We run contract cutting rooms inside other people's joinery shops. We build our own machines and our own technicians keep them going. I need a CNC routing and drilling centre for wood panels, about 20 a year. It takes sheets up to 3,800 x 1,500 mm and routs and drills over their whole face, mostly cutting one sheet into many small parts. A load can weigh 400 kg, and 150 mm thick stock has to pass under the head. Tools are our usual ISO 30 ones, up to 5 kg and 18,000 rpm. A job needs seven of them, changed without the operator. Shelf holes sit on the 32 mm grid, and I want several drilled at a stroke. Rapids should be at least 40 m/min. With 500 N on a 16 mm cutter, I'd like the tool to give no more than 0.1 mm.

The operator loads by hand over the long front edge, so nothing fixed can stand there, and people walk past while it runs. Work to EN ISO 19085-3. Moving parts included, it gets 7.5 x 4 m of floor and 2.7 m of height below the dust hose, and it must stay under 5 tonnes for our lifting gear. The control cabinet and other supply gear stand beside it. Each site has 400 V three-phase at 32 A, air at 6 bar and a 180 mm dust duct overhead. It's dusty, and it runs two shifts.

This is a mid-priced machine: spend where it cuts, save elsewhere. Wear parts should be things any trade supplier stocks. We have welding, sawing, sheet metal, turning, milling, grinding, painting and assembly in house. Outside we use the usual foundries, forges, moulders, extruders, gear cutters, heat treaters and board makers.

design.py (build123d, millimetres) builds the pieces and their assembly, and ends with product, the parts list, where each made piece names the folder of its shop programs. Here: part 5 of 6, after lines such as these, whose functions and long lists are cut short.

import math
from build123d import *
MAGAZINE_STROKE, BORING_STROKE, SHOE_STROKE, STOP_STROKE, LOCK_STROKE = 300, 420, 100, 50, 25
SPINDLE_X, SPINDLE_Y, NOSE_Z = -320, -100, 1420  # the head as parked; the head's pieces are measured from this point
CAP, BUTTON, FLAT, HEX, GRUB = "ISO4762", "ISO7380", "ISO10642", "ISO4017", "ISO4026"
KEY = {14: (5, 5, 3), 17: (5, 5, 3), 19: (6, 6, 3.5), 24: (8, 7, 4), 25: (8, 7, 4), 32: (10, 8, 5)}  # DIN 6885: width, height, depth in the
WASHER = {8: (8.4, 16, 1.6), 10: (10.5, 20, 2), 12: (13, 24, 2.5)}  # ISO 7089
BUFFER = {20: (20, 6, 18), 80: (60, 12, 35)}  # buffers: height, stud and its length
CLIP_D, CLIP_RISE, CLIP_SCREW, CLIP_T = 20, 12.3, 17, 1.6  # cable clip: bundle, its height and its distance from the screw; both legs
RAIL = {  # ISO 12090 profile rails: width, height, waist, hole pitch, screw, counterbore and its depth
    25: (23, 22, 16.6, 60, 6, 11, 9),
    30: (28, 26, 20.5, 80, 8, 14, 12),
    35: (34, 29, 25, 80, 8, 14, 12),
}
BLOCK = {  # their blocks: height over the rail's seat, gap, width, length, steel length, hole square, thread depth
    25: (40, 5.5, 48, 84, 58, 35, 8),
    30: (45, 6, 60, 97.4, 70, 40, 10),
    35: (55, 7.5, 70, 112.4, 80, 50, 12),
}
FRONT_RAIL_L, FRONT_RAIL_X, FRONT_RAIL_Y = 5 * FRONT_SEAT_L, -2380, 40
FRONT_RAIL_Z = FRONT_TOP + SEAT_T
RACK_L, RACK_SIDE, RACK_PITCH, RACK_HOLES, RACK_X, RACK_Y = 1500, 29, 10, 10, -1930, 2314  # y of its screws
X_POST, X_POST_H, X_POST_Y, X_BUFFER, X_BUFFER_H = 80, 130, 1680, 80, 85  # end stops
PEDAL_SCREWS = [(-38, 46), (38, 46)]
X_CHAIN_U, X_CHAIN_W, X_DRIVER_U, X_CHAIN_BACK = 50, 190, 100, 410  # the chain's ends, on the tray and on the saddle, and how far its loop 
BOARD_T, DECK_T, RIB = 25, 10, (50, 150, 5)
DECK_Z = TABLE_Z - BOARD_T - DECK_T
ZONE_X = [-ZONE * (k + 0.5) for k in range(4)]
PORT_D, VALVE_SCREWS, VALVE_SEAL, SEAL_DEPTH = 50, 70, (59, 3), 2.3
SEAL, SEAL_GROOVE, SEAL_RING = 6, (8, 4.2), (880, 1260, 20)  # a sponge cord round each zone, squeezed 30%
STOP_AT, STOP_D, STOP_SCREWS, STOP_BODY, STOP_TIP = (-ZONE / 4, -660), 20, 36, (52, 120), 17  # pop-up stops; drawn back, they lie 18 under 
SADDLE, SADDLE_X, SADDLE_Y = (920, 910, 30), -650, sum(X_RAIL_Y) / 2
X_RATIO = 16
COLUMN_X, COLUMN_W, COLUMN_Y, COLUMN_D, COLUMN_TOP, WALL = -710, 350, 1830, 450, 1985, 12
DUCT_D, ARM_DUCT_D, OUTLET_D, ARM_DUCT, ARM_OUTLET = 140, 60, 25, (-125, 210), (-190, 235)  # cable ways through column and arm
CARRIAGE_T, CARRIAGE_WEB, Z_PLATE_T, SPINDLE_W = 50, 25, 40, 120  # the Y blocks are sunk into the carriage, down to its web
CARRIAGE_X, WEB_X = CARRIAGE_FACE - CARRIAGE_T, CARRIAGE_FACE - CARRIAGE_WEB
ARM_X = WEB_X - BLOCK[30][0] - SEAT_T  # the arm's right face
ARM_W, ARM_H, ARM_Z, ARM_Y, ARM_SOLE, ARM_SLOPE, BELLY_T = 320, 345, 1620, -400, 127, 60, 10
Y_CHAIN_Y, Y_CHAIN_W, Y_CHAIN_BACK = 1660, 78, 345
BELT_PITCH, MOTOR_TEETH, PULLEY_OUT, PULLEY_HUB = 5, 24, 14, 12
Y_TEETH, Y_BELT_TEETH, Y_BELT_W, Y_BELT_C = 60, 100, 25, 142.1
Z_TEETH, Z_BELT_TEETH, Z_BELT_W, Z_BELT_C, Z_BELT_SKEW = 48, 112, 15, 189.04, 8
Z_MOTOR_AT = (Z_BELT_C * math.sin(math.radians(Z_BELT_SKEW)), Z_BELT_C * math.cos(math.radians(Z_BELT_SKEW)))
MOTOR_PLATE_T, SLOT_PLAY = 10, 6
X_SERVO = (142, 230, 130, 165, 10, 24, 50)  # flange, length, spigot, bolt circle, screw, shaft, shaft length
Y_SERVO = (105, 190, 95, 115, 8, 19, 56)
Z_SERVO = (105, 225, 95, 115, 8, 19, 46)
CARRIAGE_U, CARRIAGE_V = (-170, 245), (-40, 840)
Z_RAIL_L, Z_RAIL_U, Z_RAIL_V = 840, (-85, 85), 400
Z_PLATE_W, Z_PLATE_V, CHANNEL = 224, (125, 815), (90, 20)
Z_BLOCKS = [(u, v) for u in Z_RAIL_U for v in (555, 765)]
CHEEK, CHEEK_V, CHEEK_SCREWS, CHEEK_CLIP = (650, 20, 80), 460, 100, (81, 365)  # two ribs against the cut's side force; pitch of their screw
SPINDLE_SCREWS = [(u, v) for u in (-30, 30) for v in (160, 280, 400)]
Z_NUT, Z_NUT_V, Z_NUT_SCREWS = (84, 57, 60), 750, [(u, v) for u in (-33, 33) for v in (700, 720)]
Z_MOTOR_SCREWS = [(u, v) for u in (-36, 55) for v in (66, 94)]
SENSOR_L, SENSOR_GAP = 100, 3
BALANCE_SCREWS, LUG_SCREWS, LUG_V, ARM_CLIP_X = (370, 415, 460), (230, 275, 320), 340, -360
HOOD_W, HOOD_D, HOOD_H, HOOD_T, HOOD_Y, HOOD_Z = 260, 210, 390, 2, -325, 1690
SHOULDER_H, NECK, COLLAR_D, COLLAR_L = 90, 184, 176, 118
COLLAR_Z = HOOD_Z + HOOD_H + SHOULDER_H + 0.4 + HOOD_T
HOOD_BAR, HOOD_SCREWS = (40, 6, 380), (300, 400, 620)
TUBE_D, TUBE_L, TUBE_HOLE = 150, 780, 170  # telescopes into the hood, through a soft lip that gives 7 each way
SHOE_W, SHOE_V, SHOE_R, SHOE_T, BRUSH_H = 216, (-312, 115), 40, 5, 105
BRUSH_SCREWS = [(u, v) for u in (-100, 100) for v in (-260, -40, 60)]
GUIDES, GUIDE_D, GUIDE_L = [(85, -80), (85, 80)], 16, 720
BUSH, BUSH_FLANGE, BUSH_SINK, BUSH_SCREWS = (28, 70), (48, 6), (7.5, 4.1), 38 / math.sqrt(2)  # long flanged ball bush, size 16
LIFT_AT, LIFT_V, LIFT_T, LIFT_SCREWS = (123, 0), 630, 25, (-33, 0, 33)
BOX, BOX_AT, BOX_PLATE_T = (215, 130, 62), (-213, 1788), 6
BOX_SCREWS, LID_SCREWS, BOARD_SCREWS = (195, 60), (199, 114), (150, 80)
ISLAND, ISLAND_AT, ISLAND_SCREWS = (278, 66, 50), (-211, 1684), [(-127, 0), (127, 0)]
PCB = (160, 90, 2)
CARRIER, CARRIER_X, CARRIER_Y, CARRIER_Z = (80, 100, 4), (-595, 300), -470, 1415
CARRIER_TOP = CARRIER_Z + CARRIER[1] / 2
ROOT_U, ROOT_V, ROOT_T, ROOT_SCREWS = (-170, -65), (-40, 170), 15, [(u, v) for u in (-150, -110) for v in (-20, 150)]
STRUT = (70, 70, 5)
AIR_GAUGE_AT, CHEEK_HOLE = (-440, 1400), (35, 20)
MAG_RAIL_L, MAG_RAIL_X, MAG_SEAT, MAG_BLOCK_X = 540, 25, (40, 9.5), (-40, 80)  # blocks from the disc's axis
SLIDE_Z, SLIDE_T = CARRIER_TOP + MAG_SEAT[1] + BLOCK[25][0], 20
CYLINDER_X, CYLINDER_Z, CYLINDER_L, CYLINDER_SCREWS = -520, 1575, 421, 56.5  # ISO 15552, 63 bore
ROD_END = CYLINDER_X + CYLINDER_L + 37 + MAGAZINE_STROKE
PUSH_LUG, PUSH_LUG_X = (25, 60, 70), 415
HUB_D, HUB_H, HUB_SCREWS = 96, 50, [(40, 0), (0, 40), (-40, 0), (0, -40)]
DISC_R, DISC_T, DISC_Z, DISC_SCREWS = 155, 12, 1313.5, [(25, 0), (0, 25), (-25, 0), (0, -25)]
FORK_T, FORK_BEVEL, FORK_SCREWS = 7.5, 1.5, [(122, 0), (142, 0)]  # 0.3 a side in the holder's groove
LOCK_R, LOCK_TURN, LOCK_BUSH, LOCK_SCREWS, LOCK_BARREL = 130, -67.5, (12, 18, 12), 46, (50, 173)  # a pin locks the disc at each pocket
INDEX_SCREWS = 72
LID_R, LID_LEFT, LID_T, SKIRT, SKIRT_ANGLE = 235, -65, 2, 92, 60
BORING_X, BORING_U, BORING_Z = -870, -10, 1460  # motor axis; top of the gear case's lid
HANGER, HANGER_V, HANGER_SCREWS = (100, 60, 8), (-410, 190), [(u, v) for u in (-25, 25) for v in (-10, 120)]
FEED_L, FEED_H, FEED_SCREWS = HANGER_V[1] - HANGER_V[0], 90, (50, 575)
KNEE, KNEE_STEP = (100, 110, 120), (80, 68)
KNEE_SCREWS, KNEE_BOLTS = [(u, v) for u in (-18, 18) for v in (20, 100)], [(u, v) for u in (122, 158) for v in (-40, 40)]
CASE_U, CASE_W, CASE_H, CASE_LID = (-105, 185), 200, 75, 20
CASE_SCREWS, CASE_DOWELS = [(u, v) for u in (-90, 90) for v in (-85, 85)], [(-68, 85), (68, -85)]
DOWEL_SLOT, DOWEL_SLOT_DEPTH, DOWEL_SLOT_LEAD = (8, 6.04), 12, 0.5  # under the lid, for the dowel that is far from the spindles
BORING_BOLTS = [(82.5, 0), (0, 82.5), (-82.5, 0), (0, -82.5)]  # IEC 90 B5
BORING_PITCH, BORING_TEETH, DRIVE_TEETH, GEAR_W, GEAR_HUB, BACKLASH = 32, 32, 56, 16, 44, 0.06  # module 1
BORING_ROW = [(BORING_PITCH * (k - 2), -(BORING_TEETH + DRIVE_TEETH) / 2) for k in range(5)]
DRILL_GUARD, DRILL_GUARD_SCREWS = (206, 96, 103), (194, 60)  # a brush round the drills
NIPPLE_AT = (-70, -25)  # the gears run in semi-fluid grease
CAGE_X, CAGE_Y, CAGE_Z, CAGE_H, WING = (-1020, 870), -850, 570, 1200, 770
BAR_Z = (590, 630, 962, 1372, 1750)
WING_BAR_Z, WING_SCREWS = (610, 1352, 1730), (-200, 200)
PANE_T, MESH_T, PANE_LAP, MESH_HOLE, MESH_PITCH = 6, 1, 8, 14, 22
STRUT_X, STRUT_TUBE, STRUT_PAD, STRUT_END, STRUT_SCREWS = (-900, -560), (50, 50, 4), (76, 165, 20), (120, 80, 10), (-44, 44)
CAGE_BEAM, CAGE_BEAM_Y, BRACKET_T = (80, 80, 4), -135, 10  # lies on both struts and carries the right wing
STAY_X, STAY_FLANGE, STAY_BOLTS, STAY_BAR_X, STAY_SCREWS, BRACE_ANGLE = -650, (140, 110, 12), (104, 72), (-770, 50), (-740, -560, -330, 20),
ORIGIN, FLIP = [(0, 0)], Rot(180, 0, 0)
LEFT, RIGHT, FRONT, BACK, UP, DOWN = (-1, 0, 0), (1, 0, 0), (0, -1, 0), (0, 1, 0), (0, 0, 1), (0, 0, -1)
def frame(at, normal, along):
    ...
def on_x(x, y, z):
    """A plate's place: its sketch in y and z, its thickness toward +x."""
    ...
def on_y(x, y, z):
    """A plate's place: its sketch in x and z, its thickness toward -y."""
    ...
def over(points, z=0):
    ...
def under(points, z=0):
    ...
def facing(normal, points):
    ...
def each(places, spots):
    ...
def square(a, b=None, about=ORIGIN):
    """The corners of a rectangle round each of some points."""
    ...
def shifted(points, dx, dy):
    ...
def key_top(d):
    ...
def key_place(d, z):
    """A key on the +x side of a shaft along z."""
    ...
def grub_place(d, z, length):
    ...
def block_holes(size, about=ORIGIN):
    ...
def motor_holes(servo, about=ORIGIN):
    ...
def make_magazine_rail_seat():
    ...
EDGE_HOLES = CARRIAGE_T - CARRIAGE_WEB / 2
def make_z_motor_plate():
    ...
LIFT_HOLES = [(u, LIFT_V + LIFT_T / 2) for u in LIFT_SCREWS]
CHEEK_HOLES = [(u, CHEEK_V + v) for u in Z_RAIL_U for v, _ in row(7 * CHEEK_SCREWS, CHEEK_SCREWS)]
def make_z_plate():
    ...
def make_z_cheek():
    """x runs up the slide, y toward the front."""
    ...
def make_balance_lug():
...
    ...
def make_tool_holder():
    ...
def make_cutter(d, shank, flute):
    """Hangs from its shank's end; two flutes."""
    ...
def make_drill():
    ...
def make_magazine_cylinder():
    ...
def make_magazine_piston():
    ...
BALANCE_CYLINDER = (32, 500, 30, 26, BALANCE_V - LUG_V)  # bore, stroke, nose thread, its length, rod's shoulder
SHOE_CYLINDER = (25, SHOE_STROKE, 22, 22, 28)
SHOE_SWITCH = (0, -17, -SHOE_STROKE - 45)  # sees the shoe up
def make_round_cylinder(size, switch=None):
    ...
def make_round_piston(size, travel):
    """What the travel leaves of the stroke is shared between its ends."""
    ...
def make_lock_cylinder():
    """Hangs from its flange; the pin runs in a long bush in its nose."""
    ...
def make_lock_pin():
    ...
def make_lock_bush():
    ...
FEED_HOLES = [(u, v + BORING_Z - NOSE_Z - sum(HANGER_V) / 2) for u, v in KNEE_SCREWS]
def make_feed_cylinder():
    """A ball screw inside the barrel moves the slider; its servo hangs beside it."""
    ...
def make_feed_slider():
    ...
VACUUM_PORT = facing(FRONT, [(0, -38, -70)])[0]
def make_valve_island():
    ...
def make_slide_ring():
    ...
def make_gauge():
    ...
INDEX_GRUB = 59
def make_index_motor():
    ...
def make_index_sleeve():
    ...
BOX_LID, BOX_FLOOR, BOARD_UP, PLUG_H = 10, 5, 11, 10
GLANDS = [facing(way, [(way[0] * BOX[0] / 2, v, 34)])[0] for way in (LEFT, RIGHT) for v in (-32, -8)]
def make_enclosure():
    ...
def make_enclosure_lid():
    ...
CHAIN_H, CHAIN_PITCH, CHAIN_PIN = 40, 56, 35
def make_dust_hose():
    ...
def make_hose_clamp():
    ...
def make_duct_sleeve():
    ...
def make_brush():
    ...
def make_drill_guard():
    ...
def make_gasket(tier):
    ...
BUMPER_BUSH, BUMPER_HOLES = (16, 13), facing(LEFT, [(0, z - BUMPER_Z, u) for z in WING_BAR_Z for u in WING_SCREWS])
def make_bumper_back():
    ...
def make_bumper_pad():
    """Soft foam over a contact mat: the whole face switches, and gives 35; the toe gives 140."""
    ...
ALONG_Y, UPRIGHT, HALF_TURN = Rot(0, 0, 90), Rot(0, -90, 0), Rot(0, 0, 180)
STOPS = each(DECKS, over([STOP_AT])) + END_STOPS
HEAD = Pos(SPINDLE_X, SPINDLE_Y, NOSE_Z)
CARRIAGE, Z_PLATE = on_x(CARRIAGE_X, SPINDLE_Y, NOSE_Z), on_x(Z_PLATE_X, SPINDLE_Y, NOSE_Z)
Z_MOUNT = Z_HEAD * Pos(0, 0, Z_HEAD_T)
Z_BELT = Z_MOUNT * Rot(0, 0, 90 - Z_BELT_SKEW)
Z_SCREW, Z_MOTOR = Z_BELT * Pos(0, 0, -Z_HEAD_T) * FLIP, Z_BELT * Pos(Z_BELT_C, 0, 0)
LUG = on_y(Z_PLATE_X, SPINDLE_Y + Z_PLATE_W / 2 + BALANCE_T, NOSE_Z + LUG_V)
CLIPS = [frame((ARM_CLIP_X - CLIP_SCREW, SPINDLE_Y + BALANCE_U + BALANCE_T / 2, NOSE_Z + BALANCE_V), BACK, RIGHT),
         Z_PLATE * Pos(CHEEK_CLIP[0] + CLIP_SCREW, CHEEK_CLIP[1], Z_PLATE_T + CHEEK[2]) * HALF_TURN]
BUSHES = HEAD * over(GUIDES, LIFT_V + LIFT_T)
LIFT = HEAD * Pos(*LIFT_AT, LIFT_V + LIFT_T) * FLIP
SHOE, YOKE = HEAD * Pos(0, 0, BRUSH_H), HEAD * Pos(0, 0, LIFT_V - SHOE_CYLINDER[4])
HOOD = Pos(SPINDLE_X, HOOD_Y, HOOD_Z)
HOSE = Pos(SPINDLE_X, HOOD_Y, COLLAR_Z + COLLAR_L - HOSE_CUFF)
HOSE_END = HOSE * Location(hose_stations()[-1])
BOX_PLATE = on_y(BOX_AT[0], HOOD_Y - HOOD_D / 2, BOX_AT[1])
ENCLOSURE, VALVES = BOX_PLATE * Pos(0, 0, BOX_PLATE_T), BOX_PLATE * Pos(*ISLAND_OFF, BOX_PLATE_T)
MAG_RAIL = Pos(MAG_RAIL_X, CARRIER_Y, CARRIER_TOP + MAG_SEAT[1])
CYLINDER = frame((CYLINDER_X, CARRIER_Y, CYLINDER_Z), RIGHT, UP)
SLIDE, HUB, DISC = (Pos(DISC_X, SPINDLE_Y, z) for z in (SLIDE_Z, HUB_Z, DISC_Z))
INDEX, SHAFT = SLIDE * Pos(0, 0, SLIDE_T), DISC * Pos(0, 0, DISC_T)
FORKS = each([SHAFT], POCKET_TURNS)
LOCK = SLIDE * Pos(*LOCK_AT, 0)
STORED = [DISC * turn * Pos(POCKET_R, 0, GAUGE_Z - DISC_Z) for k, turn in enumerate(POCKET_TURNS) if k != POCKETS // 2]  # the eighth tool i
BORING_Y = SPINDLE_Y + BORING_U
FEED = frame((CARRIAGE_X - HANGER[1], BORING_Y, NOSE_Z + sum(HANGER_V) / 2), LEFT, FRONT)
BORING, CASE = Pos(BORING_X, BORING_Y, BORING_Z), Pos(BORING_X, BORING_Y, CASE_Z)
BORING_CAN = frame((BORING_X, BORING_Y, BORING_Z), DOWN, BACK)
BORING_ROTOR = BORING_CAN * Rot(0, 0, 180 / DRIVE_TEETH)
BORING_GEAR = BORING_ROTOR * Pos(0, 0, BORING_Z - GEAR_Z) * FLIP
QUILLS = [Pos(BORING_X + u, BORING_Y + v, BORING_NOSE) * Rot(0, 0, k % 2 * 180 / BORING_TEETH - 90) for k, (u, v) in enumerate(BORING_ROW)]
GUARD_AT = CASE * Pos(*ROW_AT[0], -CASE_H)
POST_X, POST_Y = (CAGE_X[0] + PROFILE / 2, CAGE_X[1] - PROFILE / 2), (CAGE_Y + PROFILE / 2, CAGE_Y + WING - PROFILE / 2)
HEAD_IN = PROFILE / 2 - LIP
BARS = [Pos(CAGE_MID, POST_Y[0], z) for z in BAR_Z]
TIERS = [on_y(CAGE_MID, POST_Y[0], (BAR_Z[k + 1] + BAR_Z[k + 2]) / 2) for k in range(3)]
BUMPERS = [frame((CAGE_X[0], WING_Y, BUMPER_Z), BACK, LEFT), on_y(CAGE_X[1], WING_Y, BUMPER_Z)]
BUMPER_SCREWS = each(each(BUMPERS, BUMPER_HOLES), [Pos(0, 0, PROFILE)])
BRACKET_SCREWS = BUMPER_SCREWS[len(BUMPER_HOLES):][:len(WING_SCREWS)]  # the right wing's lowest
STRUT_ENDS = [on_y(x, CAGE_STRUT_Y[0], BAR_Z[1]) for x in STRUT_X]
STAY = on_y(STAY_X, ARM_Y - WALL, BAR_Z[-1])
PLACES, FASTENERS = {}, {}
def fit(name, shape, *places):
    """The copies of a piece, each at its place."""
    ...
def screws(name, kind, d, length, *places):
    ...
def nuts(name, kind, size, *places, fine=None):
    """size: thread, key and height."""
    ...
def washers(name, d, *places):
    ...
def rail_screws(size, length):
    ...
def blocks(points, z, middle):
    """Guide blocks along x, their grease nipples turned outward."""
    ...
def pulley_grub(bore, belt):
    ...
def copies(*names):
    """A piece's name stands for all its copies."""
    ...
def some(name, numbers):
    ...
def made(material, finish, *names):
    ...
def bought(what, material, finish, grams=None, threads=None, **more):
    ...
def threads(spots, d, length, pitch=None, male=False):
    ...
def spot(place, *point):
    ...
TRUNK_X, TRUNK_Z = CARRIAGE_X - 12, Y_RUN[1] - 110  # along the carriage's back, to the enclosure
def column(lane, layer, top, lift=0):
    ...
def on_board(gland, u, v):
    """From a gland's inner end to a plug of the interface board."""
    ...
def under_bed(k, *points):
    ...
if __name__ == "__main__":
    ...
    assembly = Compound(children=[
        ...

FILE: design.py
        *fit("Z motor plate", make_z_motor_plate(), Z_MOUNT),  # Z motor plate
        *washers("Z plate washer", 8, Z_MOUNT * over(Z_MOTOR_SCREWS, MOTOR_PLATE_T)),  # Z plate washer
        *screws("Z plate screw", BUTTON, 8, 25, Z_MOUNT * over(Z_MOTOR_SCREWS, MOTOR_PLATE_T + WASHER[8][2])),  # Z plate screw
        *fit("Z motor", make_servo(Z_SERVO), Z_MOUNT * Pos(*Z_MOTOR_AT, 0)),  # Z motor
        *fit("Z motor shaft", make_motor_shaft(Z_SERVO), Z_MOTOR),  # Z motor shaft
        *screws("Z motor screw", CAP, 8, 20, Z_MOUNT * under(motor_holes(Z_SERVO, [Z_MOTOR_AT]), -12)),  # Z motor screw
        *fit("Z motor key", make_key(19, servo_key(Z_SERVO)[1]), Z_MOTOR * key_place(19, servo_key(Z_SERVO)[0])),  # Z motor key
        *fit("Z screw key", make_key(17, ball_key(Z_BALL)[1]), Z_SCREW * key_place(17, ball_key(Z_BALL)[0])),  # Z screw key
        *fit("Z motor pulley", make_pulley(Z_TEETH, Z_BELT_C, Z_BELT_W, 19, True), Z_MOTOR * Pos(0, 0, PULLEY_OUT)),  # Z motor pulley
        *fit("Z screw pulley", make_pulley(Z_TEETH, Z_BELT_C, Z_BELT_W, 17, False), Z_BELT * Pos(0, 0, PULLEY_OUT)),  # Z screw pulley
        *screws("Z pulley set screw", GRUB, 6, 8, Z_MOTOR * pulley_grub(19, Z_BELT_W), Z_BELT * pulley_grub(17, Z_BELT_W)),  # Z pulley set screw
        *fit("Z belt", make_belt(Z_TEETH, Z_BELT_C, Z_BELT_TEETH, Z_BELT_W), Z_BELT * Pos(0, 0, PULLEY_OUT + 2.5 + Z_BELT_W / 2)),  # Z belt
        # Z slide, spindle and dust shoe
        *fit("Z block", make_block(25), Z_PLATE * ALONG_Y * blocks([(v, -u) for u, v in Z_BLOCKS], -BLOCK[25][0], sum(v for _, v in Z_BLOCKS) / 4)),  # Z block
        *fit("Z plate", make_z_plate(), Z_PLATE),  # Z plate
        *fit("Z cheek", make_z_cheek(), each(Z_PLATE * over([(u, CHEEK_V) for u in Z_RAIL_U], Z_PLATE_T), [ALONG_Y])),  # Z cheek
        *screws("Cheek screw", CAP, 10, 45, Z_PLATE * under(CHEEK_HOLES, 11)),  # Cheek screw
        *fit("Cable clip", make_cable_clip(), CLIPS),  # Cable clip
        *screws("Clip screw", CAP, 5, 10, each(CLIPS, over([(CLIP_SCREW, 0)], CLIP_T))),  # Clip screw
        *screws("Z block screw", CAP, 6, 25, Z_PLATE * over(block_holes(25, Z_BLOCKS), Z_PLATE_T - 22)),  # Z block screw
        *screws("Z housing screw", CAP, 8, 35, Z_PLATE * over(Z_NUT_SCREWS, Z_PLATE_T)),  # Z housing screw
        *fit("Spindle", make_spindle(), HEAD),  # Spindle
        *fit("Spindle shaft", make_spindle_shaft(), HEAD),  # Spindle shaft
        *fit("Gripper", make_gripper(), HEAD),  # Gripper
        *screws("Spindle screw", CAP, 8, 25, Z_PLATE * under(SPINDLE_SCREWS + LIFT_HOLES, CHANNEL[1] + 9)),  # Spindle screw
        *fit("Tool holder", make_tool_holder(), HEAD, STORED),  # Tool holder
        *fit("Cutter", make_cutter(16, 50, 50), each([HEAD, *STORED], [Pos(0, 0, -25)])),  # Cutter
        *fit("Balance lug", make_balance_lug(), LUG),  # Balance lug
        *screws("Lug screw", CAP, 8, 45, LUG * under([(Z_PLATE_T / 2, v - LUG_V) for v in LUG_SCREWS], 12)),  # Lug screw
        *fit("Lift bracket", make_lift_bracket(), HEAD * Pos(0, 0, LIFT_V)),  # Lift bracket
        *fit("Ball bush", make_ball_bush(), BUSHES),  # Ball bush
        *screws("Bush screw", CAP, 4, 12, each(BUSHES, over(square(BUSH_SCREWS), BUSH_FLANGE[1] - BUSH_SINK[1]))),  # Bush screw
        *fit("Shoe cylinder", make_round_cylinder(SHOE_CYLINDER, SHOE_SWITCH), LIFT),  # Shoe cylinder
        *fit("Shoe piston", make_round_piston(SHOE_CYLINDER, SHOE_STROKE), LIFT),  # Shoe piston
        *fit("Shoe yoke", make_shoe_yoke(), YOKE),  # Shoe yoke
        *screws("Yoke set screw", GRUB, 8, 10, [YOKE * facing(BACK if v > 0 else FRONT, [(u, math.copysign(98, v), LIFT_T / 2)])[0] for u, v in GUIDES]),  # Yoke set screw
        *fit("Guide rod", make_guide_rod(), SHOE * over(GUIDES, SHOE_T)),  # Guide rod
        *screws("Guide rod screw", CAP, 8, 20, SHOE * under(GUIDES)),  # Guide rod screw
        *fit("Shoe plate", make_shoe_plate(), SHOE),  # Shoe plate
        *fit("Dust tube", make_dust_tube(), SHOE * Pos(*TUBE_AT, SHOE_T)),  # Dust tube
        *fit("Brush", make_brush(), SHOE),  # Brush
        *screws("Brush screw", CAP, 4, 16, SHOE * over(BRUSH_SCREWS, SHOE_T)),  # Brush screw
        # hood, hose and head electrics
        *fit("Hood face", make_hood_face(), [HOOD * Rot(0, 0, turn) * on_y(0, 0, 0) for turn in (-90, 90)]),  # Hood face
        *fit("Hood side", make_hood_side(), [HOOD * Rot(0, 0, turn) * on_y(0, 0, 0) for turn in (0, 180)]),  # Hood side
        *fit("Hood floor", make_hood_floor(), HOOD),  # Hood floor
        *fit("Slide ring", make_slide_ring(), HOOD * Pos(0, 0, -HOOD_T) * FLIP),  # Slide ring
        *fit("Hood top", make_hood_top(), Pos(SPINDLE_X, HOOD_Y, COLLAR_Z)),  # Hood top
        *fit("Hood collar", make_hood_collar(), Pos(SPINDLE_X, HOOD_Y, COLLAR_Z)),  # Hood collar
        *fit("Hood bar", make_hood_bar(), on_y(SPINDLE_X - HOOD_W / 2, SPINDLE_Y + CARRIAGE_U[0], HOOD_Z)),  # Hood bar
        *screws("Hood screw", CAP, 8, 20, CARRIAGE * facing(LEFT, [(CARRIAGE_U[0] - HOOD_BAR[1], v, EDGE_HOLES) for v in HOOD_SCREWS])),  # Hood screw
        *fit("Dust hose", make_dust_hose(), HOSE),  # Dust hose
        *fit("Hose clamp", make_hose_clamp(), HOSE * Pos(0, 0, 8), HOSE_END * Pos(0, 0, -22)),  # Hose clamp
        *fit("Duct sleeve", make_duct_sleeve(), HOSE_END),  # Duct sleeve
        *fit("Box plate", make_box_plate(), BOX_PLATE),  # Box plate
        *fit("Enclosure", make_enclosure(), ENCLOSURE),  # Enclosure
        *screws("Enclosure screw", CAP, 5, 10, ENCLOSURE * over(square(*BOX_SCREWS), BOX_FLOOR)),  # Enclosure screw
        *fit("Interface board", make_interface_board(), ENCLOSURE * Pos(0, 0, BOARD_UP)),  # Interface board
        *screws("Interface screw", CAP, 3, 8, ENCLOSURE * over(square(*BOARD_SCREWS), BOARD_UP + PCB[2])),  # Interface screw
        *fit("Enclosure lid", make_enclosure_lid(), ENCLOSURE * Pos(0, 0, BOX[2] - BOX_LID)),  # Enclosure lid
        *screws("Enclosure lid screw", CAP, 4, 16, ENCLOSURE * over(square(*LID_SCREWS), BOX[2] - 4)),  # Enclosure lid screw
        *fit("Valve island", make_valve_island(), VALVES),  # Valve island
        *screws("Island screw", CAP, 5, 20, VALVES * over(ISLAND_SCREWS, 15)),  # Island screw
        # tool magazine
        *fit("Magazine carrier", make_magazine_carrier(), Pos(CARRIER_X[0], CARRIER_Y, CARRIER_Z)),  # Magazine carrier
        *fit("Carrier strut", make_carrier_strut(), Pos(CARRIAGE_X - ROOT_T - STRUT[0] / 2, STRUT_Y[0], CARRIER_Z) * ALONG_Y),  # Carrier strut
        *fit("Carrier root", make_carrier_root(), CARRIAGE * Pos(0, 0, -ROOT_T)),  # Carrier root
        *screws("Root screw", CAP, 10, 50, CARRIAGE * over(ROOT_SCREWS, CARRIAGE_T - 11)),  # Root screw
        *fit("Carrier cheek", make_carrier_cheek(), on_y(CARRIER_X[0], CARRIER_Y - CARRIER[0] / 2, CARRIER_TOP)),  # Carrier cheek
        *fit("Air gauge", make_gauge(), on_y(AIR_GAUGE_AT[0], CARRIER_Y - CARRIER[0] / 2, AIR_GAUGE_AT[1])),  # Air gauge
        *fit("Cylinder post", make_cylinder_post(), on_x(CYLINDER_X - WALL, CARRIER_Y, CYLINDER_Z)),  # Cylinder post
        *fit("Magazine rail seat", make_magazine_rail_seat(), MAG_RAIL * Pos(0, 0, -MAG_SEAT[1])),  # Magazine rail seat
        *fit("Magazine rail", make_rail(25, MAG_RAIL_L), MAG_RAIL),  # Magazine rail
        *screws("Magazine rail screw", CAP, 6, 20, MAG_RAIL * rail_screws(25, MAG_RAIL_L)),  # Magazine rail screw
        *fit("Magazine block", make_block(25), SLIDE * blocks(MAG_BLOCKS, -BLOCK[25][0], 0)),  # Magazine block
        *fit("Magazine cylinder", make_magazine_cylinder(), CYLINDER),  # Magazine cylinder
        *fit("Magazine piston", make_magazine_piston(), CYLINDER),  # Magazine piston
        *screws("Cylinder screw", CAP, 8, 25, CYLINDER * under(square(CYLINDER_SCREWS), -WALL)),  # Cylinder screw
        *nuts("Rod nut", "ISO4035", (16, 24, 8), on_x(COUPLER_X - 8, CARRIER_Y, CYLINDER_Z), fine=1.5),  # Rod nut
        *fit("Rod coupler", make_rod_coupler(), on_x(COUPLER_X, CARRIER_Y, CYLINDER_Z)),  # Rod coupler
        *fit("Push lug", make_push_lug(), Pos(PUSH_LUG_X + PUSH_LUG[0] / 2, CARRIER_Y, SLIDE_Z + SLIDE_T)),  # Push lug
        *screws("Coupler screw", CAP, 10, 45, on_x(PUSH_LUG_X + PUSH_LUG[0], CARRIER_Y, CYLINDER_Z)),  # Coupler screw
        *screws("Push lug screw", CAP, 8, 35, SLIDE * under(PUSH_SCREWS)),  # Push lug screw
        *fit("Magazine slide", make_magazine_slide(), SLIDE),  # Magazine slide
        *screws("Magazine block screw", CAP, 6, 16, SLIDE * over(block_holes(25, MAG_BLOCKS), 9)),  # Magazine block screw
        *fit("Magazine hub", make_magazine_hub(), HUB),  # Magazine hub
        *fit("Magazine cover", make_magazine_cover(), HUB),  # Magazine cover
        *screws("Hub screw", CAP, 6, 65, HUB * under(HUB_SCREWS, -LID_T)),  # Hub screw
        *fit("Hub bearing inner", make_inner_ring(*HUB_BEARING), HUB, HUB * Pos(0, 0, HUB_H - HUB_BEARING[2])),  # Hub bearing inner
        *fit("Hub bearing outer", make_outer_ring(*HUB_BEARING), HUB, HUB * Pos(0, 0, HUB_H - HUB_BEARING[2])),  # Hub bearing outer
        *fit("Magazine shaft", make_magazine_shaft(), SHAFT),  # Magazine shaft
        *fit("Magazine circlip", make_circlip(25), SLIDE),  # Magazine circlip
        *fit("Magazine key", make_key(14, SHAFT_KEY[1]), SHAFT * key_place(14, SHAFT_KEY[0])),  # Magazine key
        *fit("Index motor", make_index_motor(), INDEX),  # Index motor
        *fit("Index sleeve", make_index_sleeve(), INDEX),  # Index sleeve
        *screws("Index screw", CAP, 6, 20, INDEX * over(square(INDEX_SCREWS), 8)),  # Index screw
        *screws("Index set screw", GRUB, 6, 8, INDEX * grub_place(14, INDEX_GRUB, 8)),  # Index set screw
        *fit("Lock cylinder", make_lock_cylinder(), LOCK),  # Lock cylinder
        *fit("Lock pin", make_lock_pin(), LOCK),  # Lock pin
        *screws("Lock screw", CAP, 5, 20, LOCK * under(square(LOCK_SCREWS), -8)),  # Lock screw
        *fit("Lock bush", make_lock_bush(), each(each([DISC], POCKET_TURNS), over([LOCK_AT]))),  # Lock bush
        *fit("Magazine disc", make_magazine_disc(), DISC),  # Magazine disc
        *screws("Disc screw", CAP, 6, 20, DISC * under(DISC_SCREWS)),  # Disc screw
        *fit("Tool fork", make_tool_fork(), FORKS),  # Tool fork
        *screws("Fork screw", CAP, 5, 20, each(FORKS, over(FORK_SCREWS, FORK_T))),  # Fork screw
        # boring unit
        *fit("Boring hanger", make_boring_hanger(), frame((CARRIAGE_X - HANGER[1] / 2, BORING_Y, NOSE_Z), RIGHT, UP)),  # Boring hanger
        *screws("Hanger screw", CAP, 8, 50, CARRIAGE * over(shifted(HANGER_SCREWS, BORING_U, 0), CARRIAGE_T - 9)),  # Hanger screw
        *fit("Feed cylinder", make_feed_cylinder(), FEED),  # Feed cylinder
        *fit("Feed slider", make_feed_slider(), FEED),  # Feed slider
        *screws("Feed screw", CAP, 8, 60, FEED * over(square(*FEED_SCREWS), 49)),  # Feed screw
        *fit("Boring knee", make_boring_knee(), BORING),  # Boring knee
        *screws("Knee screw", CAP, 8, 35, FEED * over(FEED_HOLES, FEED_H + KNEE[0] - KNEE_STEP[0])),  # Knee screw
        *screws("Knee bolt", CAP, 8, 80, BORING * over(KNEE_BOLTS, KNEE_STEP[1] - 24)),  # Knee bolt
        *fit("Gear case", make_gear_case(), CASE),  # Gear case
        *fit("Gear case lid", make_gear_case_lid(), CASE),  # Gear case lid
        *fit("Case dowel", make_dowel(6, 20), CASE * over(CASE_DOWELS, -9)),  # Case dowel
        *screws("Case screw", CAP, 6, 25, CASE * over(CASE_SCREWS, CASE_LID - 7)),  # Case screw
        *fit("Boring motor", make_boring_motor(), BORING_CAN),  # Boring motor
        *fit("Boring motor shaft", make_motor_shaft(BORING_MOTOR), BORING_ROTOR),  # Boring motor shaft
        *screws("Boring motor screw", CAP, 10, 25, BORING_CAN * under(BORING_BOLTS, -10)),  # Boring motor screw
        *fit("Boring key", make_key(24, servo_key(BORING_MOTOR)[1]), BORING_ROTOR * key_place(24, servo_key(BORING_MOTOR)[0])),  # Boring key
        *fit("Boring gear", make_boring_gear(), BORING_GEAR),  # Boring gear
        *screws("Gear set screw", GRUB, 6, 8, BORING_GEAR * grub_place(24, GEAR_W + PULLEY_HUB / 2, 8)),  # Gear set screw
        *fit("Boring spindle", make_boring_spindle(), QUILLS),  # Boring spindle
        *fit("Lower bearing inner", make_floating_inner(*QUILL_BEARING), each(QUILLS, [Pos(0, 0, QUILL[0] - QUILL_BEARING[2])])),  # Lower bearing inner
        *fit("Lower bearing outer", make_floating_outer(*QUILL_BEARING), each(QUILLS, [Pos(0, 0, QUILL[0] - QUILL_BEARING[2])])),  # Lower bearing outer
        *fit("Upper bearing inner", make_inner_ring(*TOP_BEARING), each(QUILLS, [Pos(0, 0, QUILL[2])])),  # Upper bearing inner
        *fit("Upper bearing outer", make_outer_ring(*TOP_BEARING), each(QUILLS, [Pos(0, 0, QUILL[2])])),  # Upper bearing outer
        *fit("Wave washer", make_wave_washer(), each(QUILLS, [Pos(0, 0, QUILL[0] - QUILL_BEARING[2] - WAVE[3])])),  # Wave washer
        *fit("Shaft seal", make_shaft_seal(), each(QUILLS, [Pos(0, 0, SEAL_Z)])),  # Shaft seal
        *fit("Grease nipple", make_grease_nipple(), CASE * on_y(NIPPLE_AT[0], -CASE_W / 2, NIPPLE_AT[1])),  # Grease nipple
        *fit("Drill guard", make_drill_guard(), GUARD_AT),  # Drill guard
        *screws("Drill guard screw", CAP, 4, 16, GUARD_AT * under(square(*DRILL_GUARD_SCREWS), -8)),  # Drill guard screw
        *fit("Right-hand drill", make_drill(), each(QUILLS[::2], [Pos(0, 0, DRILL_SEAT[1])])),  # Right-hand drill
        *fit("Left-hand drill", make_drill(), each(QUILLS[1::2], [Pos(0, 0, DRILL_SEAT[1])])),  # Left-hand drill
        *screws("Drill set screw", GRUB, 5, 5, each(QUILLS, facing(RIGHT, [(9, 0, DRILL_GRUB)]))),  # Drill set screw
        # cage
        *fit("Front block", make_block(35), blocks([(x, FRONT_RAIL_Y) for x in STRUT_X], FRONT_RAIL_Z, sum(STRUT_X) / 2)),  # Front block
        *fit("Strut pad", make_strut_pad(), [Pos(x, FRONT_RAIL_Y, STRUT_TOP) for x in STRUT_X]),  # Strut pad
        *screws("Strut pad screw", CAP, 8, 30, over(block_holes(35, [(x, FRONT_RAIL_Y) for x in STRUT_X]), STRUT_TOP + STRUT_PAD[2])),  # Strut pad screw
        *fit("Cage strut", make_cage_strut(), [Pos(x, CAGE_STRUT_Y[0], STRUT_TOP - STRUT_TUBE[1] / 2) * ALONG_Y for x in STRUT_X]),  # Cage strut
        *fit("Strut end", make_strut_end(), STRUT_ENDS),  # Strut end
        *fit("Cage beam", make_cage_beam(), Pos(CAGE_BEAM_X[0], CAGE_BEAM_Y, STRUT_TOP + CAGE_BEAM[1] / 2)),  # Cage beam
        *fit("Cage bracket", make_cage_bracket(), on_x(CAGE_BEAM_X[1], WING_Y, WING_BAR_Z[0])),  # Cage bracket
        *fit("Stay flange", make_stay_flange(), STAY),  # Stay flange
        *washers("Stay washer", 10, STAY * over(square(*STAY_BOLTS), STAY_FLANGE[2])),  # Stay washer
        *screws("Stay bolt", CAP, 10, 30, STAY * over(square(*STAY_BOLTS), STAY_FLANGE[2] + WASHER[10][2])),  # Stay bolt
        *fit("Stay tube", make_stay_tube(), Pos(STAY_X, STAY_Y[0], BAR_Z[-1]) * ALONG_Y),  # Stay tube
        *fit("Stay brace", make_stay_brace(), Pos(STAY_X + STAY_TUBE[0] / 2, STAY_Y[0] + BRACE_RISE, BAR_Z[-1]) * Rot(0, 0, -BRACE_ANGLE)),  # Stay brace
        *fit("Stay bar", make_stay_bar(), on_y(sum(STAY_BAR_X) / 2, STAY_Y[0], BAR_Z[-1])),  # Stay bar
        *screws("Cage screw", CAP, 8, 40, each(STRUT_ENDS, under([(u, 0) for u in STRUT_SCREWS])), facing(BACK, [(x, STAY_Y[0], BAR_Z[-1]) for x in STAY_SCREWS])),  # Cage screw
        *fit("Cage post", make_cage_post(), [frame((x, y, CAGE_Z), BACK, UP) for y in POST_Y for x in POST_X]),  # Cage post
        *fit("Cage bar", make_cage_bar(), BARS[0], BARS[2], BARS[3]),  # Cage bar
        *fit("Sill bar", make_sill_bar(), BARS[1]),  # Sill bar
        *fit("Top bar", make_top_bar(), BARS[4]),  # Top bar
        *fit("Wing bar", make_wing_bar(), [Pos(x, WING_Y, z) * ALONG_Y for x in POST_X for z in WING_BAR_Z]),  # Wing bar
        *screws("Bar screw", BUTTON, 8, 25, *[facing((side, 0, 0), [(x - side * HEAD_IN, POST_Y[0], z) for z in BAR_Z]) for side, x in zip((-1, 1), POST_X)]),  # Bar screw
        *screws("Wing screw", BUTTON, 8, 25, *[facing((0, side, 0), [(x, y - side * HEAD_IN, z) for x in POST_X for z in WING_BAR_Z]) for side, y in zip((-1, 1), POST_Y)]),  # Wing screw

        *fit("Lower mesh", make_lower_mesh(), TIERS[0] * Pos(0, 0, -PANE_T / 2)),  # Lower mesh
        *fit("Middle mesh", make_middle_mesh(), TIERS[1] * Pos(0, 0, -PANE_T / 2)),  # Middle mesh
        *fit("Lower pane", make_lower_pane(), TIERS[0] * Pos(0, 0, MESH_T / 2)),  # Lower pane
        *fit("Middle pane", make_middle_pane(), TIERS[1] * Pos(0, 0, MESH_T / 2)),  # Middle pane
        *fit("Pane", make_pane(), TIERS[2]),  # Pane
        *fit("Lower gasket", make_gasket(0), TIERS[0]),  # Lower gasket
        *fit("Middle gasket", make_gasket(1), TIERS[1]),  # Middle gasket
        *fit("Pane gasket", make_gasket(2), TIERS[2]),  # Pane gasket
        *fit("Bumper back", make_bumper_back(), BUMPERS),  # Bumper back
        *fit("Bumper pad", make_bumper_pad(), BUMPERS),  # Bumper pad
        *screws("Bumper screw", CAP, 8, 50, [at for at in BUMPER_SCREWS if at not in BRACKET_SCREWS]),  # Bumper screw
        *screws("Bracket screw", CAP, 8, 60, each(BRACKET_SCREWS, [Pos(0, 0, BRACKET_T)])),  # Bracket screw
    ])


    STEEL, BRIGHT, ALLOY, RUBBER, PLASTIC = "mild steel S235", "steel", "aluminium 6061-T6", "rubber NBR", "PA6"
    GREY, YELLOW, RED, DARK, BLACK = "#c9cbc0 paint", "#d8ae1c paint", "#c0281e plastic", "#2b2d2e paint", "black plastic"
    ALUMINIUM, HARDENED = "aluminium", "bearing steel 100Cr6"
    GUIDE = {size: f"profile rail guide, size {size}, with blocks, wipers and grease nipples" for size in RAIL}
    RACK_SET = "rack and pinion set CP10, 29 x 29, 24 teeth, hardened and ground"
    REDUCER_NAME = f"planetary reducer {X_RATIO}:1, 260 N m, shaft 32"
    X_MOTOR_NAME, Y_MOTOR_NAME = "AC servo motor 400 V 3 kW, 9 N m, 3000 rpm, with encoder and thermal protector", "AC servo motor 400 V 1.5 kW, 5 N m, 3000 rpm, with encoder and thermal protector"
    Z_MOTOR_NAME = "AC servo motor 400 V 1 kW, 3 N m, 3000 rpm, with encoder, thermal protector and 24 V spring brake of 4 N m"
    SPINDLE_NAME = "air-cooled spindle motor 400 V 7.5 kW, 18000 rpm, ISO 30, with drawbar, release cylinder, 24 V fan and thermistor"
    TOOL_NAME = "preset tool: ISO 30 holder with pull stud, ER32 collet and router cutter 16 x 50"
    BORING_NAME, INDEX_NAME = "three-phase motor IEC 90 B5, 400 V 2.2 kW, 2900 rpm, with thermal protector", "servo gear motor 24 V 40 W, 10 N m, backlash 10 minutes, with its drive, absolute encoder and hollow shaft"
    Y_BALL_NAME, Z_BALL_NAME = "ball screw 40 x 40 with flange nut, ends machined", "ball screw 25 x 10 with flange nut, ends machined"
    AIR_CYLINDER = {"magazine": "air cylinder ISO 15552, 63 x 300, cushioned, with two position switches", "balance": "round air cylinder 32 x 500", "shoe": "round air cylinder ISO 6432, 25 x 100, with position switch",
                    "stop": "stopper air cylinder 32 x 50, spring return, with position switch", "lock": "locating pin air cylinder 32 x 25, pin 12, with two position switches"}
    FEED_NAME = "guided rodless electric cylinder, lead 10, stroke 420, with 400 V 750 W servo motor of 2.4 N m, absolute encoder and 24 V spring brake"
    ROPE_NAME, BUMPER_NAME = "emergency stop rope switch with button, two break contacts 24 V", "safety contact bumper 24 V, two channels, foam on an aluminium back"

    def bearing(name, what):
        ring = bought(what, HARDENED, BRIGHT)
        return {f"{name} inner": ring, f"{name} outer": ring}

    def block(size, grams):
        return bought(GUIDE[size], HARDENED, BRIGHT, grams, threads(over(block_holes(size), BLOCK[size][0]), RAIL[size][4], BLOCK[size][6]))

    def key(d, length):
        return bought(f"parallel key DIN6885 A {KEY[d][0]} x {KEY[d][1]} x {length}", "steel C45", BRIGHT)

    def grub_thread(d, z, outside):
        return threads([Pos(outside / 2, 0, z) * Rot(0, 90, 0)], 6, outside / 2 - key_top(d) - 0.3)

    def pulley(teeth, belt, bore):
        return bought(f"timing pulley HTD 5M, {teeth} teeth, {belt} wide, bore {bore} with keyway", ALLOY, ALUMINIUM, threads=grub_thread(bore, pulley_length(belt) - PULLEY_HUB / 2, bore + 19))

    def buffer(d, kind, material):
        h, stud, length = BUFFER[d]
        return bought(f"{kind} buffer {d} x {h} with stud M{stud}", material, "black rubber", threads=threads(over(ORIGIN), stud, length, male=True))

    def grommet(hole, wall):
        return bought(f"cable grommet for a {hole} mm hole in a {wall} mm wall", "rubber EPDM", "black rubber")

    def circlip(d):
        groove, t = CIRCLIP[d][:2]
        return bought(f"shaft circlip DIN 471 {d} x {t}, groove {groove} x {t + 0.1:g}", "spring steel", "blackened steel")

    def round_cylinder(name, size, pitch, grams):
        what = AIR_CYLINDER[name.lower()]
        return {f"{name} cylinder": bought(what, "stainless steel 304", "stainless steel", grams[0], threads(under(ORIGIN), size[2], size[3], pitch, True)),
                f"{name} piston": bought(what, "stainless steel 304", "chrome", grams[1], threads(under(ORIGIN, size[4]), 10, 20, 1.25, True))}

    SENSOR = bought("inductive proximity switch M12, 24 V 0.2 W, PNP", "brass C360", "nickel", 45, threads(under(ORIGIN), 12, SENSOR_L - 8, 1, True))
    ZONES, SPINDLES, PINS = (range(1, len(places) + 1) for places in (ZONE_X, BORING_ROW, STOPS))
    QUILL_PARTS = ("Boring spindle", "Lower bearing inner", "Upper bearing inner", "Drill set screw")
    SLOT_FLANKS = [[round(edge.center().X, 2), round(edge.center().Y, 2), DOWEL_SLOT_DEPTH / 2] for edge in dowel_slot().edges().filter_by(GeomType.LINE)]

    def per(name, k, count):
        """The k-th batch of copies."""
        return some(name, range(count * (k - 1) + 1, count * k + 1))

    LEAD, EARTH_LEAD, AIR_LINE = "black rubber", "#8fb32a plastic", "#2f6fb5 plastic"
    GLAND = [spot(ENCLOSURE * gland, 0, 0, 8) for gland in GLANDS]
    LOCK_PORTS, RELEASE_PORTS, PURGE_PORTS, SHOE_PORTS, BALANCE_PORTS, MAGAZINE_PORTS = (
        [spot(VALVES, 38 * k - 95 + u, -ISLAND[1] / 2, depth) for u, depth in ((-6, 34), (6, 14))] for k in range(6))
    OUTLET, VALVE_Z = (ARM_X + ARM_OUTLET[0], ARM_Z + ARM_OUTLET[1]), DECK_Z - 205
    CARRIAGE_END, HOSE_Z = SPINDLE_Y + CARRIAGE_U[1] + 10, LOCK_PORTS[0][2] - 20

    def from_valve(port, x):
        """Along the hood's right side, to where the hose hangs free."""
        return "y", port, (*port[:2], HOSE_Z, 18), (x, -400, HOSE_Z), (x, -220, HOSE_Z)

    def from_board(gland, u, v, *points):
        """Out of a gland on the enclosure's right side."""
        return "y", *on_board(GLANDS[gland], u, v)[:0:-1], (points[0][0], *GLAND[gland][1:]), *points

    def to_lock(v, z):
        return "magazine", spot(LOCK, 150, v - 30, 60), spot(LOCK, 110, v, z), spot(LOCK, LOCK_BARREL[0] / 2 - 3, v, z)

    def to_stop(k, at, u, z):
        return under_bed(k, spot(at, u, 200, -205), spot(at, u, 90, z), spot(at, u, STOP_BODY[0] / 2, z))

    def in_arm(lane, layer, u, v, lift=0):
        """Through column and arm, and out of the arm's end."""
        x, z = ARM_X + ARM_DUCT[0] + u, ARM_Z + ARM_DUCT[1] + v
        return *column(lane, layer, z, lift), ("x", (x, COLUMN_Y + 60, z), (x, 100, z), (OUTLET[0] + u, ARM_Y + 60, OUTLET[1] + v), (OUTLET[0] + u, ARM_Y - 55, OUTLET[1] + v))

    def switch_lead(k, start, *corners):
        """Up the carriage's rear edge, and on to the interface board."""
        x, (last, _, z), top = WEB_X + 3 + 3 * k, (start, *corners)[-1][:3], TRUNK_Z + 25
        return "y", start, *corners, (last, CARRIAGE_END, z, 12), (x, CARRIAGE_END, z, 12), (x, CARRIAGE_END, top, 12), (TRUNK_X - 8, CARRIAGE_END, top, 12)

    product = {
        "name": "CNC router machining centre 3800 x 1500",
        "yearly": 20,
        "pieces": {
            **made(STEEL, GREY, "Front beam", "Inner beam", "Outer beam", "Front beam cap", "Rail beam cap", "Long cross member", "Short cross member", "Table bearer", "Leg", "Foot plate",
                   "Table pad", "Cover rib", "X stop post", "Left bed cover", "Bed cover", "Right bed cover", "X chain tray", "Front skirt", "Rear skirt", "Table rib", "End rib",
                   "Saddle", "Saddle rib", "Column pad", "X chain driver", "Column foot", "Column side", "Column front", "Column back", "Column web", "Column cap",
                   "Arm face", "Arm top", "Arm belly", "Arm web", "Arm end", "Housing pad", "Strut pad", "Cage strut", "Strut end", "Cage beam", "Cage bracket",
                   "Stay flange", "Stay tube", "Stay brace", "Stay bar"),
            **made(STEEL, BRIGHT, "X rail seat", "Front rail seat", "Rack seat", "Y rail seat", "Magazine rail seat"),
            **made(STEEL, YELLOW, "Hood face", "Hood side", "Hood floor", "Hood top", "Hood collar", "Hood bar", "Box plate", "Shoe plate", "Dust tube",
                   "Magazine carrier", "Carrier strut", "Carrier root", "Carrier cheek", "Cylinder post", "Magazine cover", "Boring hanger"),
            **made(STEEL, DARK, "Y chain tray", "Y chain driver", "Y screw cover", "Belt guard", "Pinion guard"),
            **made(STEEL, "blackened steel", "Switch cam", "Rod coupler"),
            **made("galvanised steel DX51D", "zinc steel", "Lower mesh", "Middle mesh"),
            **made("stainless steel 304", "stainless steel", "Left chip strip", "Chip strip"),
            **made(ALLOY, ALUMINIUM, "Deck", "X drive plate", "Balance lug", "Shoe yoke", "Magazine hub", "Magazine disc", "Z bearing cover", "Z foot", "Z nut housing", "Z plate", "Z cheek", "Lift bracket"),
            **made(ALLOY, DARK, "Y rear housing", "Y front housing", "Y bearing cover", "Y nut bracket", "Y motor plate", "Z head", "Z motor plate", "Carriage"),
            **made(ALLOY, YELLOW, "Balance arm", "Magazine slide", "Push lug", "Boring knee", "Gear case", "Gear case lid"),
            **made("aluminium 5052-H32", "white paint", "Name plate"),
            **made("aluminium 6063-T6", ALUMINIUM, "Cage post", "Cage bar", "Sill bar", "Top bar", "Wing bar"),
            **made("MDF", "MDF", "Front board", "Rear board"),
            **made("PC", "clear", "Pane", "Lower pane", "Middle pane"),
            **made("acetal (POM)", "white plastic", "Tool fork"),
            **made("hardened shaft steel", BRIGHT, "Guide rod"),
            **made("steel C45", BRIGHT, "Magazine shaft"),
            **made("case-hardening steel 16MnCr5", BRIGHT, "Boring spindle", "Boring gear"),
            **made("FR4", "green plastic", "Interface board"),
            **FASTENERS,
            "Valve seal": {"bought": f"ORING {VALVE_SEAL[0]}x{VALVE_SEAL[1]}"},
            "Column dowel": {"bought": "ISO2338 12x60"},
            "Deck dowel": {"bought": "ISO2338 8x16"},
            "Board washer": bought("large or penny washer ISO7093 M5, 15 x 1, zinc steel", "zinc steel", "zinc steel"),
            "Zone seal": bought(f"self-adhesive EPDM sponge cord {SEAL} x {SEAL}, closed cell, joined to a ring", "foam", "black rubber"),
            "Case dowel": {"bought": "ISO2338 6x20"},
            **{name: bought(GUIDE[size], HARDENED, BRIGHT) for name, size in (("X rail", 35), ("Front rail", 35), ("Y rail", 30), ("Z rail", 25), ("Magazine rail", 25))},
            "X block": block(35, 1450), "Front block": block(35, 1450), "Y block": block(30, 880), "Z block": block(25, 510), "Magazine block": block(25, 510),
            "Rack": bought(RACK_SET, "steel C45", BRIGHT),
            "Pinion": bought(RACK_SET, "steel C45", BRIGHT, threads=grub_thread(32, RACK_SIDE + 8, 55)),
            "X reducer": bought(REDUCER_NAME, "steel C45", DARK, 6500, threads(under(motor_holes(X_SERVO), -REDUCER_L), 10, 20)),
            "X reducer input": bought(REDUCER_NAME, "steel C45", BRIGHT, 700),
            "X reducer output": bought(REDUCER_NAME, "steel C45", BRIGHT, 2800),
            "X motor": bought(X_MOTOR_NAME, ALLOY, DARK, 7500), "X motor shaft": bought(X_MOTOR_NAME, "steel C45", BRIGHT, 3500),
            "Y motor": bought(Y_MOTOR_NAME, ALLOY, DARK, 4000), "Y motor shaft": bought(Y_MOTOR_NAME, "steel C45", BRIGHT, 1700),
            "Z motor": bought(Z_MOTOR_NAME, ALLOY, DARK, 4200), "Z motor shaft": bought(Z_MOTOR_NAME, "steel C45", BRIGHT, 1600),
            "Pinion key": key(32, OUTPUT_KEY[1]), "X motor key": key(24, servo_key(X_SERVO)[1]), "Y motor key": key(19, servo_key(Y_SERVO)[1]), "Z motor key": key(19, servo_key(Z_SERVO)[1]),
            "Y screw key": key(25, ball_key(Y_BALL)[1]), "Z screw key": key(17, ball_key(Z_BALL)[1]), "Magazine key": key(14, SHAFT_KEY[1]), "Boring key": key(24, servo_key(BORING_MOTOR)[1]),
            "Y ball screw": bought(Y_BALL_NAME, HARDENED, BRIGHT, 17500, threads(over(ORIGIN, 1 - Y_PAIR[2]), 30, 14, 1.5, True)),
            "Y ball nut": bought(Y_BALL_NAME, HARDENED, BRIGHT, 2310),
            "Z ball screw": bought(Z_BALL_NAME, HARDENED, BRIGHT, 2400, threads(over(ORIGIN, 1 - Z_PAIR[2]), 20, 12, 1, True)),
            "Z ball nut": bought(Z_BALL_NAME, HARDENED, BRIGHT, 570),
            "Y lock nut": bought("self-locking slotted nut GUK 30, M30 x 1.5", "steel C45", "blackened steel", threads=threads(under(ORIGIN), 30, 8, 1.5)),
            "Z lock nut": bought("self-locking slotted nut GUK 20, M20 x 1", "steel C45", "blackened steel", threads=threads(under(ORIGIN), 20, 7, 1)),
            "Y shim": bought("shim ring 50 x 62 x 1, DIN 988", "spring steel", BRIGHT), "Z shim": bought("shim ring 37 x 47 x 1, DIN 988", "spring steel", BRIGHT),
            "Ball bush": bought("linear ball bush 16 x 28 x 70, long, flanged, sealed", HARDENED, BRIGHT, 190),
            **bearing("Y fixed bearing", "angular contact ball bearings 7206, sealed, matched pair, 30 x 62 x 32"),
            **bearing("Y floating bearing", "ball bearing 6206-2RS, 30 x 62 x 16"),
            **bearing("Z fixed bearing", "angular contact ball bearings 7204, sealed, matched pair, 20 x 47 x 28"),
            **bearing("Z floating bearing", "ball bearing 6004-2RS, 20 x 42 x 12"), **bearing("Hub bearing", "ball bearing 6005-2RS, 25 x 47 x 12"),
            **bearing("Lower bearing", "ball bearing 6903-2RS, 17 x 30 x 7"), **bearing("Upper bearing", "ball bearing 6902-2RS, 15 x 28 x 7"),
            "Wave washer": bought("wave spring washer for bearing 6200, 29.6 x 24.7 x 0.4, 45 N", "spring steel", BRIGHT, 0.66, flexible=True),
            "Shaft seal": bought("rotary shaft seal 17 x 30 x 7, type A, nbr", RUBBER, "black rubber", 7.4),
            "Grease nipple": bought("cone-head grease nipple M6 x 1, straight", "zinc steel", "zinc steel", 3.1, threads(over(ORIGIN), 6, 5.5, male=True)),
            "Rack oiler": bought("drip oiler with brush, M12 x 1", "brass C360", "brass", 120, threads(over(ORIGIN), 12, SADDLE[2], 1, True)),
            "Y circlip": circlip(30), "Z circlip": circlip(20), "Magazine circlip": circlip(25),
            "Y motor pulley": pulley(MOTOR_TEETH, Y_BELT_W, 19), "Y screw pulley": pulley(Y_TEETH, Y_BELT_W, 25),
            "Z motor pulley": pulley(MOTOR_TEETH, Z_BELT_W, 19), "Z screw pulley": pulley(Z_TEETH, Z_BELT_W, 17),
            "Y belt": bought(f"timing belt HTD {Y_BELT_TEETH * BELT_PITCH}-5M-{Y_BELT_W}", "rubber CR", "black rubber"),
            "Z belt": bought(f"timing belt HTD {Z_BELT_TEETH * BELT_PITCH}-5M-{Z_BELT_W}", "rubber CR", "black rubber"),
            "X buffer": buffer(X_BUFFER, "cellular polyurethane", "TPU"), "Z buffer": buffer(20, "rubber", RUBBER),
            "Y buffer": bought("cellular polyurethane ring buffer 52 x 72 x 50", "TPU", "black rubber"),
            "X switch": SENSOR, "Y switch": SENSOR, "Z switch": SENSOR,
            "Spindle": bought(SPINDLE_NAME, ALLOY, ALUMINIUM, 20000, threads(facing(LEFT, [(-SPINDLE_W / 2, u, v) for u, v in SPINDLE_SCREWS]), 8, 16)),
            "Spindle shaft": bought(SPINDLE_NAME, "alloy steel 42CrMo4", BRIGHT, 7500),
            "Gripper": bought(SPINDLE_NAME, "spring steel", "blackened steel", flexible=True),
            "Tool holder": bought(TOOL_NAME, "case-hardening steel 16MnCr5", "blackened steel"), "Cutter": bought(TOOL_NAME, "tool steel O1", BRIGHT),
            **{f"{hand}-hand drill": bought(f"dowel drill 10 x 77, {hand.lower()}-hand, shank 10 with flat", "high-speed steel", "blackened steel") for hand in ("Right", "Left")},
            "Boring motor": bought(BORING_NAME, ALLOY, DARK, 11000), "Boring motor shaft": bought(BORING_NAME, "steel C45", BRIGHT, 5500),
            "Index motor": bought(INDEX_NAME, ALLOY, DARK, 1200), "Index sleeve": bought(INDEX_NAME, "steel C45", BRIGHT, 350, grub_thread(14, INDEX_GRUB, 34)),
            "Magazine cylinder": bought(AIR_CYLINDER["magazine"], ALLOY, ALUMINIUM, 2330, threads(under(square(CYLINDER_SCREWS)), 8, 16)),
            "Magazine piston": bought(AIR_CYLINDER["magazine"], "stainless steel 304", "chrome", 1170, threads(under(ORIGIN, ROD_END - CYLINDER_X), 16, 30, 1.5, True)),
            **round_cylinder("Balance", BALANCE_CYLINDER, 1.5, (750, 550)), **round_cylinder("Shoe", SHOE_CYLINDER, 1.5, (230, 140)),
            "Stop cylinder": bought(AIR_CYLINDER["stop"], ALLOY, ALUMINIUM, 600, threads(over(square(STOP_SCREWS)), 6, 14)),
            "Stop pin": bought(AIR_CYLINDER["stop"], "steel C45", "chrome", 300),
            "Feed cylinder": bought(FEED_NAME, ALLOY, DARK, 9000),
            "Feed slider": bought(FEED_NAME, ALLOY, DARK, 1500, threads(over(FEED_HOLES, FEED_H), 8, 18)),
            "Lock cylinder": bought(AIR_CYLINDER["lock"], ALLOY, ALUMINIUM, 800), "Lock pin": bought(AIR_CYLINDER["lock"], "steel C45", "chrome", 350),
            "Lock bush": bought("drill bush DIN 179 A, 12 x 18 x 12", HARDENED, BRIGHT),
            "Zone valve": bought("vacuum solenoid valve DN50, 24 V 12 W", ALLOY, ALUMINIUM, 1900, threads(over(square(VALVE_SCREWS)), 6, 14) + threads([VACUUM_PORT], 10, 12, 1)),
            "Vacuum switch": bought("vacuum switch M10 x 1, 24 V, PNP, set to -0.5 bar", "stainless steel 304", "stainless steel", 90, threads(over(ORIGIN), 10, 10, 1, True)),
            "Valve island": bought("valve island, four 5/2 valves and two 5/3 valves with closed centre, eight coils of 24 V 2.5 W, one valve with a regulator", ALLOY, DARK, 1500),
            "Air unit": bought("air filter and regulator G1/2, 6 bar, with lockable shut-off, 24 V dump and soft-start valve and pressure switch", ALLOY, DARK, 1300),
            "Air gauge": bought("pressure gauge 63, 10 bar, back entry M10 x 1", "stainless steel 304", "stainless steel", 120, threads(over(ORIGIN), 10, 10, 1, True)),
            "Vacuum gauge": bought("vacuum gauge 63, back entry M10 x 1", "stainless steel 304", "stainless steel", 120, threads(over(ORIGIN), 10, 10, 1, True)),
            "Tail cap": bought("push-on cap for a 56 mm hose tail", "rubber EPDM", "black rubber"),
            "Grommet": grommet(14, RIB[2]), "Column grommet": grommet(DUCT_D, WALL), "Arm grommet": grommet(ARM_DUCT_D, WALL), "Outlet grommet": grommet(OUTLET_D, WALL),
            "Slide ring": bought(f"lip grommet for a {TUBE_D} mm pipe in a {TUBE_HOLE} mm hole", "rubber EPDM", "black rubber"),
            "Cable clip": bought(f"lined steel cable clip for a {CLIP_D} mm bundle and an M5 screw", "galvanised steel DX51D", "zinc steel", 10),
            "Earth terminal": bought("crimp ring terminal M8 for the earth wire, 4-6 mm2", "copper", "tin", 2.4),
            "Tool probe": bought("tool length switch 24 V, on its bracket", ALLOY, DARK, 350),
            "Stop station": bought("emergency stop station, two break contacts 24 V", "PC", "#d8ae1c plastic", 130),
            "Stop button": bought("emergency stop station, two break contacts 24 V", "PC", RED, 40),
            "Rope switch": bought(ROPE_NAME, "PA6-GF30", "#d8ae1c plastic", 250), "Rope button": bought(ROPE_NAME, "PC", RED, 30),
            "Rope eye": bought("eye bolt M6 x 13, zinc-plated", "zinc steel", "zinc steel", 45, threads(over(ORIGIN), 6, 13, male=True)),
            "Pedal box": bought("socket box for a foot switch, 24 V", PLASTIC, BLACK, 350, threads(under(PEDAL_SCREWS), 5, 12)),
            "Inlet": bought("power inlet connector 400 V 32 A with earth, with inserts for motor leads, 24 V and signals, and couplings for air and vacuum", ALLOY, GREY, 2500),
            "Enclosure": bought("die-cast enclosure 215 x 130 x 62, IP54, with glands", ALLOY, YELLOW, 650,
                                threads(over(square(*LID_SCREWS), BOX[2] - BOX_LID), 4, 12) + threads(over(square(*BOARD_SCREWS), BOARD_UP), 3, 8)),
            "Enclosure lid": bought("lid of the die-cast enclosure 215 x 130", ALLOY, YELLOW, 300),
            **{f"{axis} chain {part}": bought(f"energy chain {width} x {CHAIN_H} with end brackets", PLASTIC, BLACK) for axis, width in (("X", X_CHAIN_W), ("Y", Y_CHAIN_W)) for part in ("run", "loop")},
            "Dust hose": bought(f"extraction hose {COLLAR_D}, polyurethane on a wire spiral", "TPU", "#d9d0b0 plastic", 3500),
            "Hose clamp": bought("worm-drive hose clamp 170-190", "stainless steel 304", "stainless steel"),
            "Duct sleeve": bought("duct sleeve 180, galvanised", "galvanised steel DX51D", "zinc steel"),
            "Brush": bought("strip brush on its holder, 105 high", PLASTIC, BLACK, 600, threads(over(BRUSH_SCREWS), 4, 14)),
            "Drill guard": bought("strip brush on a flat holder, 103 high", PLASTIC, BLACK, 250),
            **{name: bought("glazing gasket for an 8 mm slot", "rubber EPDM", "black rubber") for name in ("Lower gasket", "Middle gasket", "Pane gasket")},
            "Bumper back": bought(BUMPER_NAME, "aluminium 5052-H32", ALUMINIUM, threads=threads(BUMPER_HOLES, 8, BUMPER_BUSH[1] - 1)),
            "Bumper pad": bought(BUMPER_NAME, "foam", RED, 4500),
        },
        "bodies": {
            "bed": copies("Front beam"),
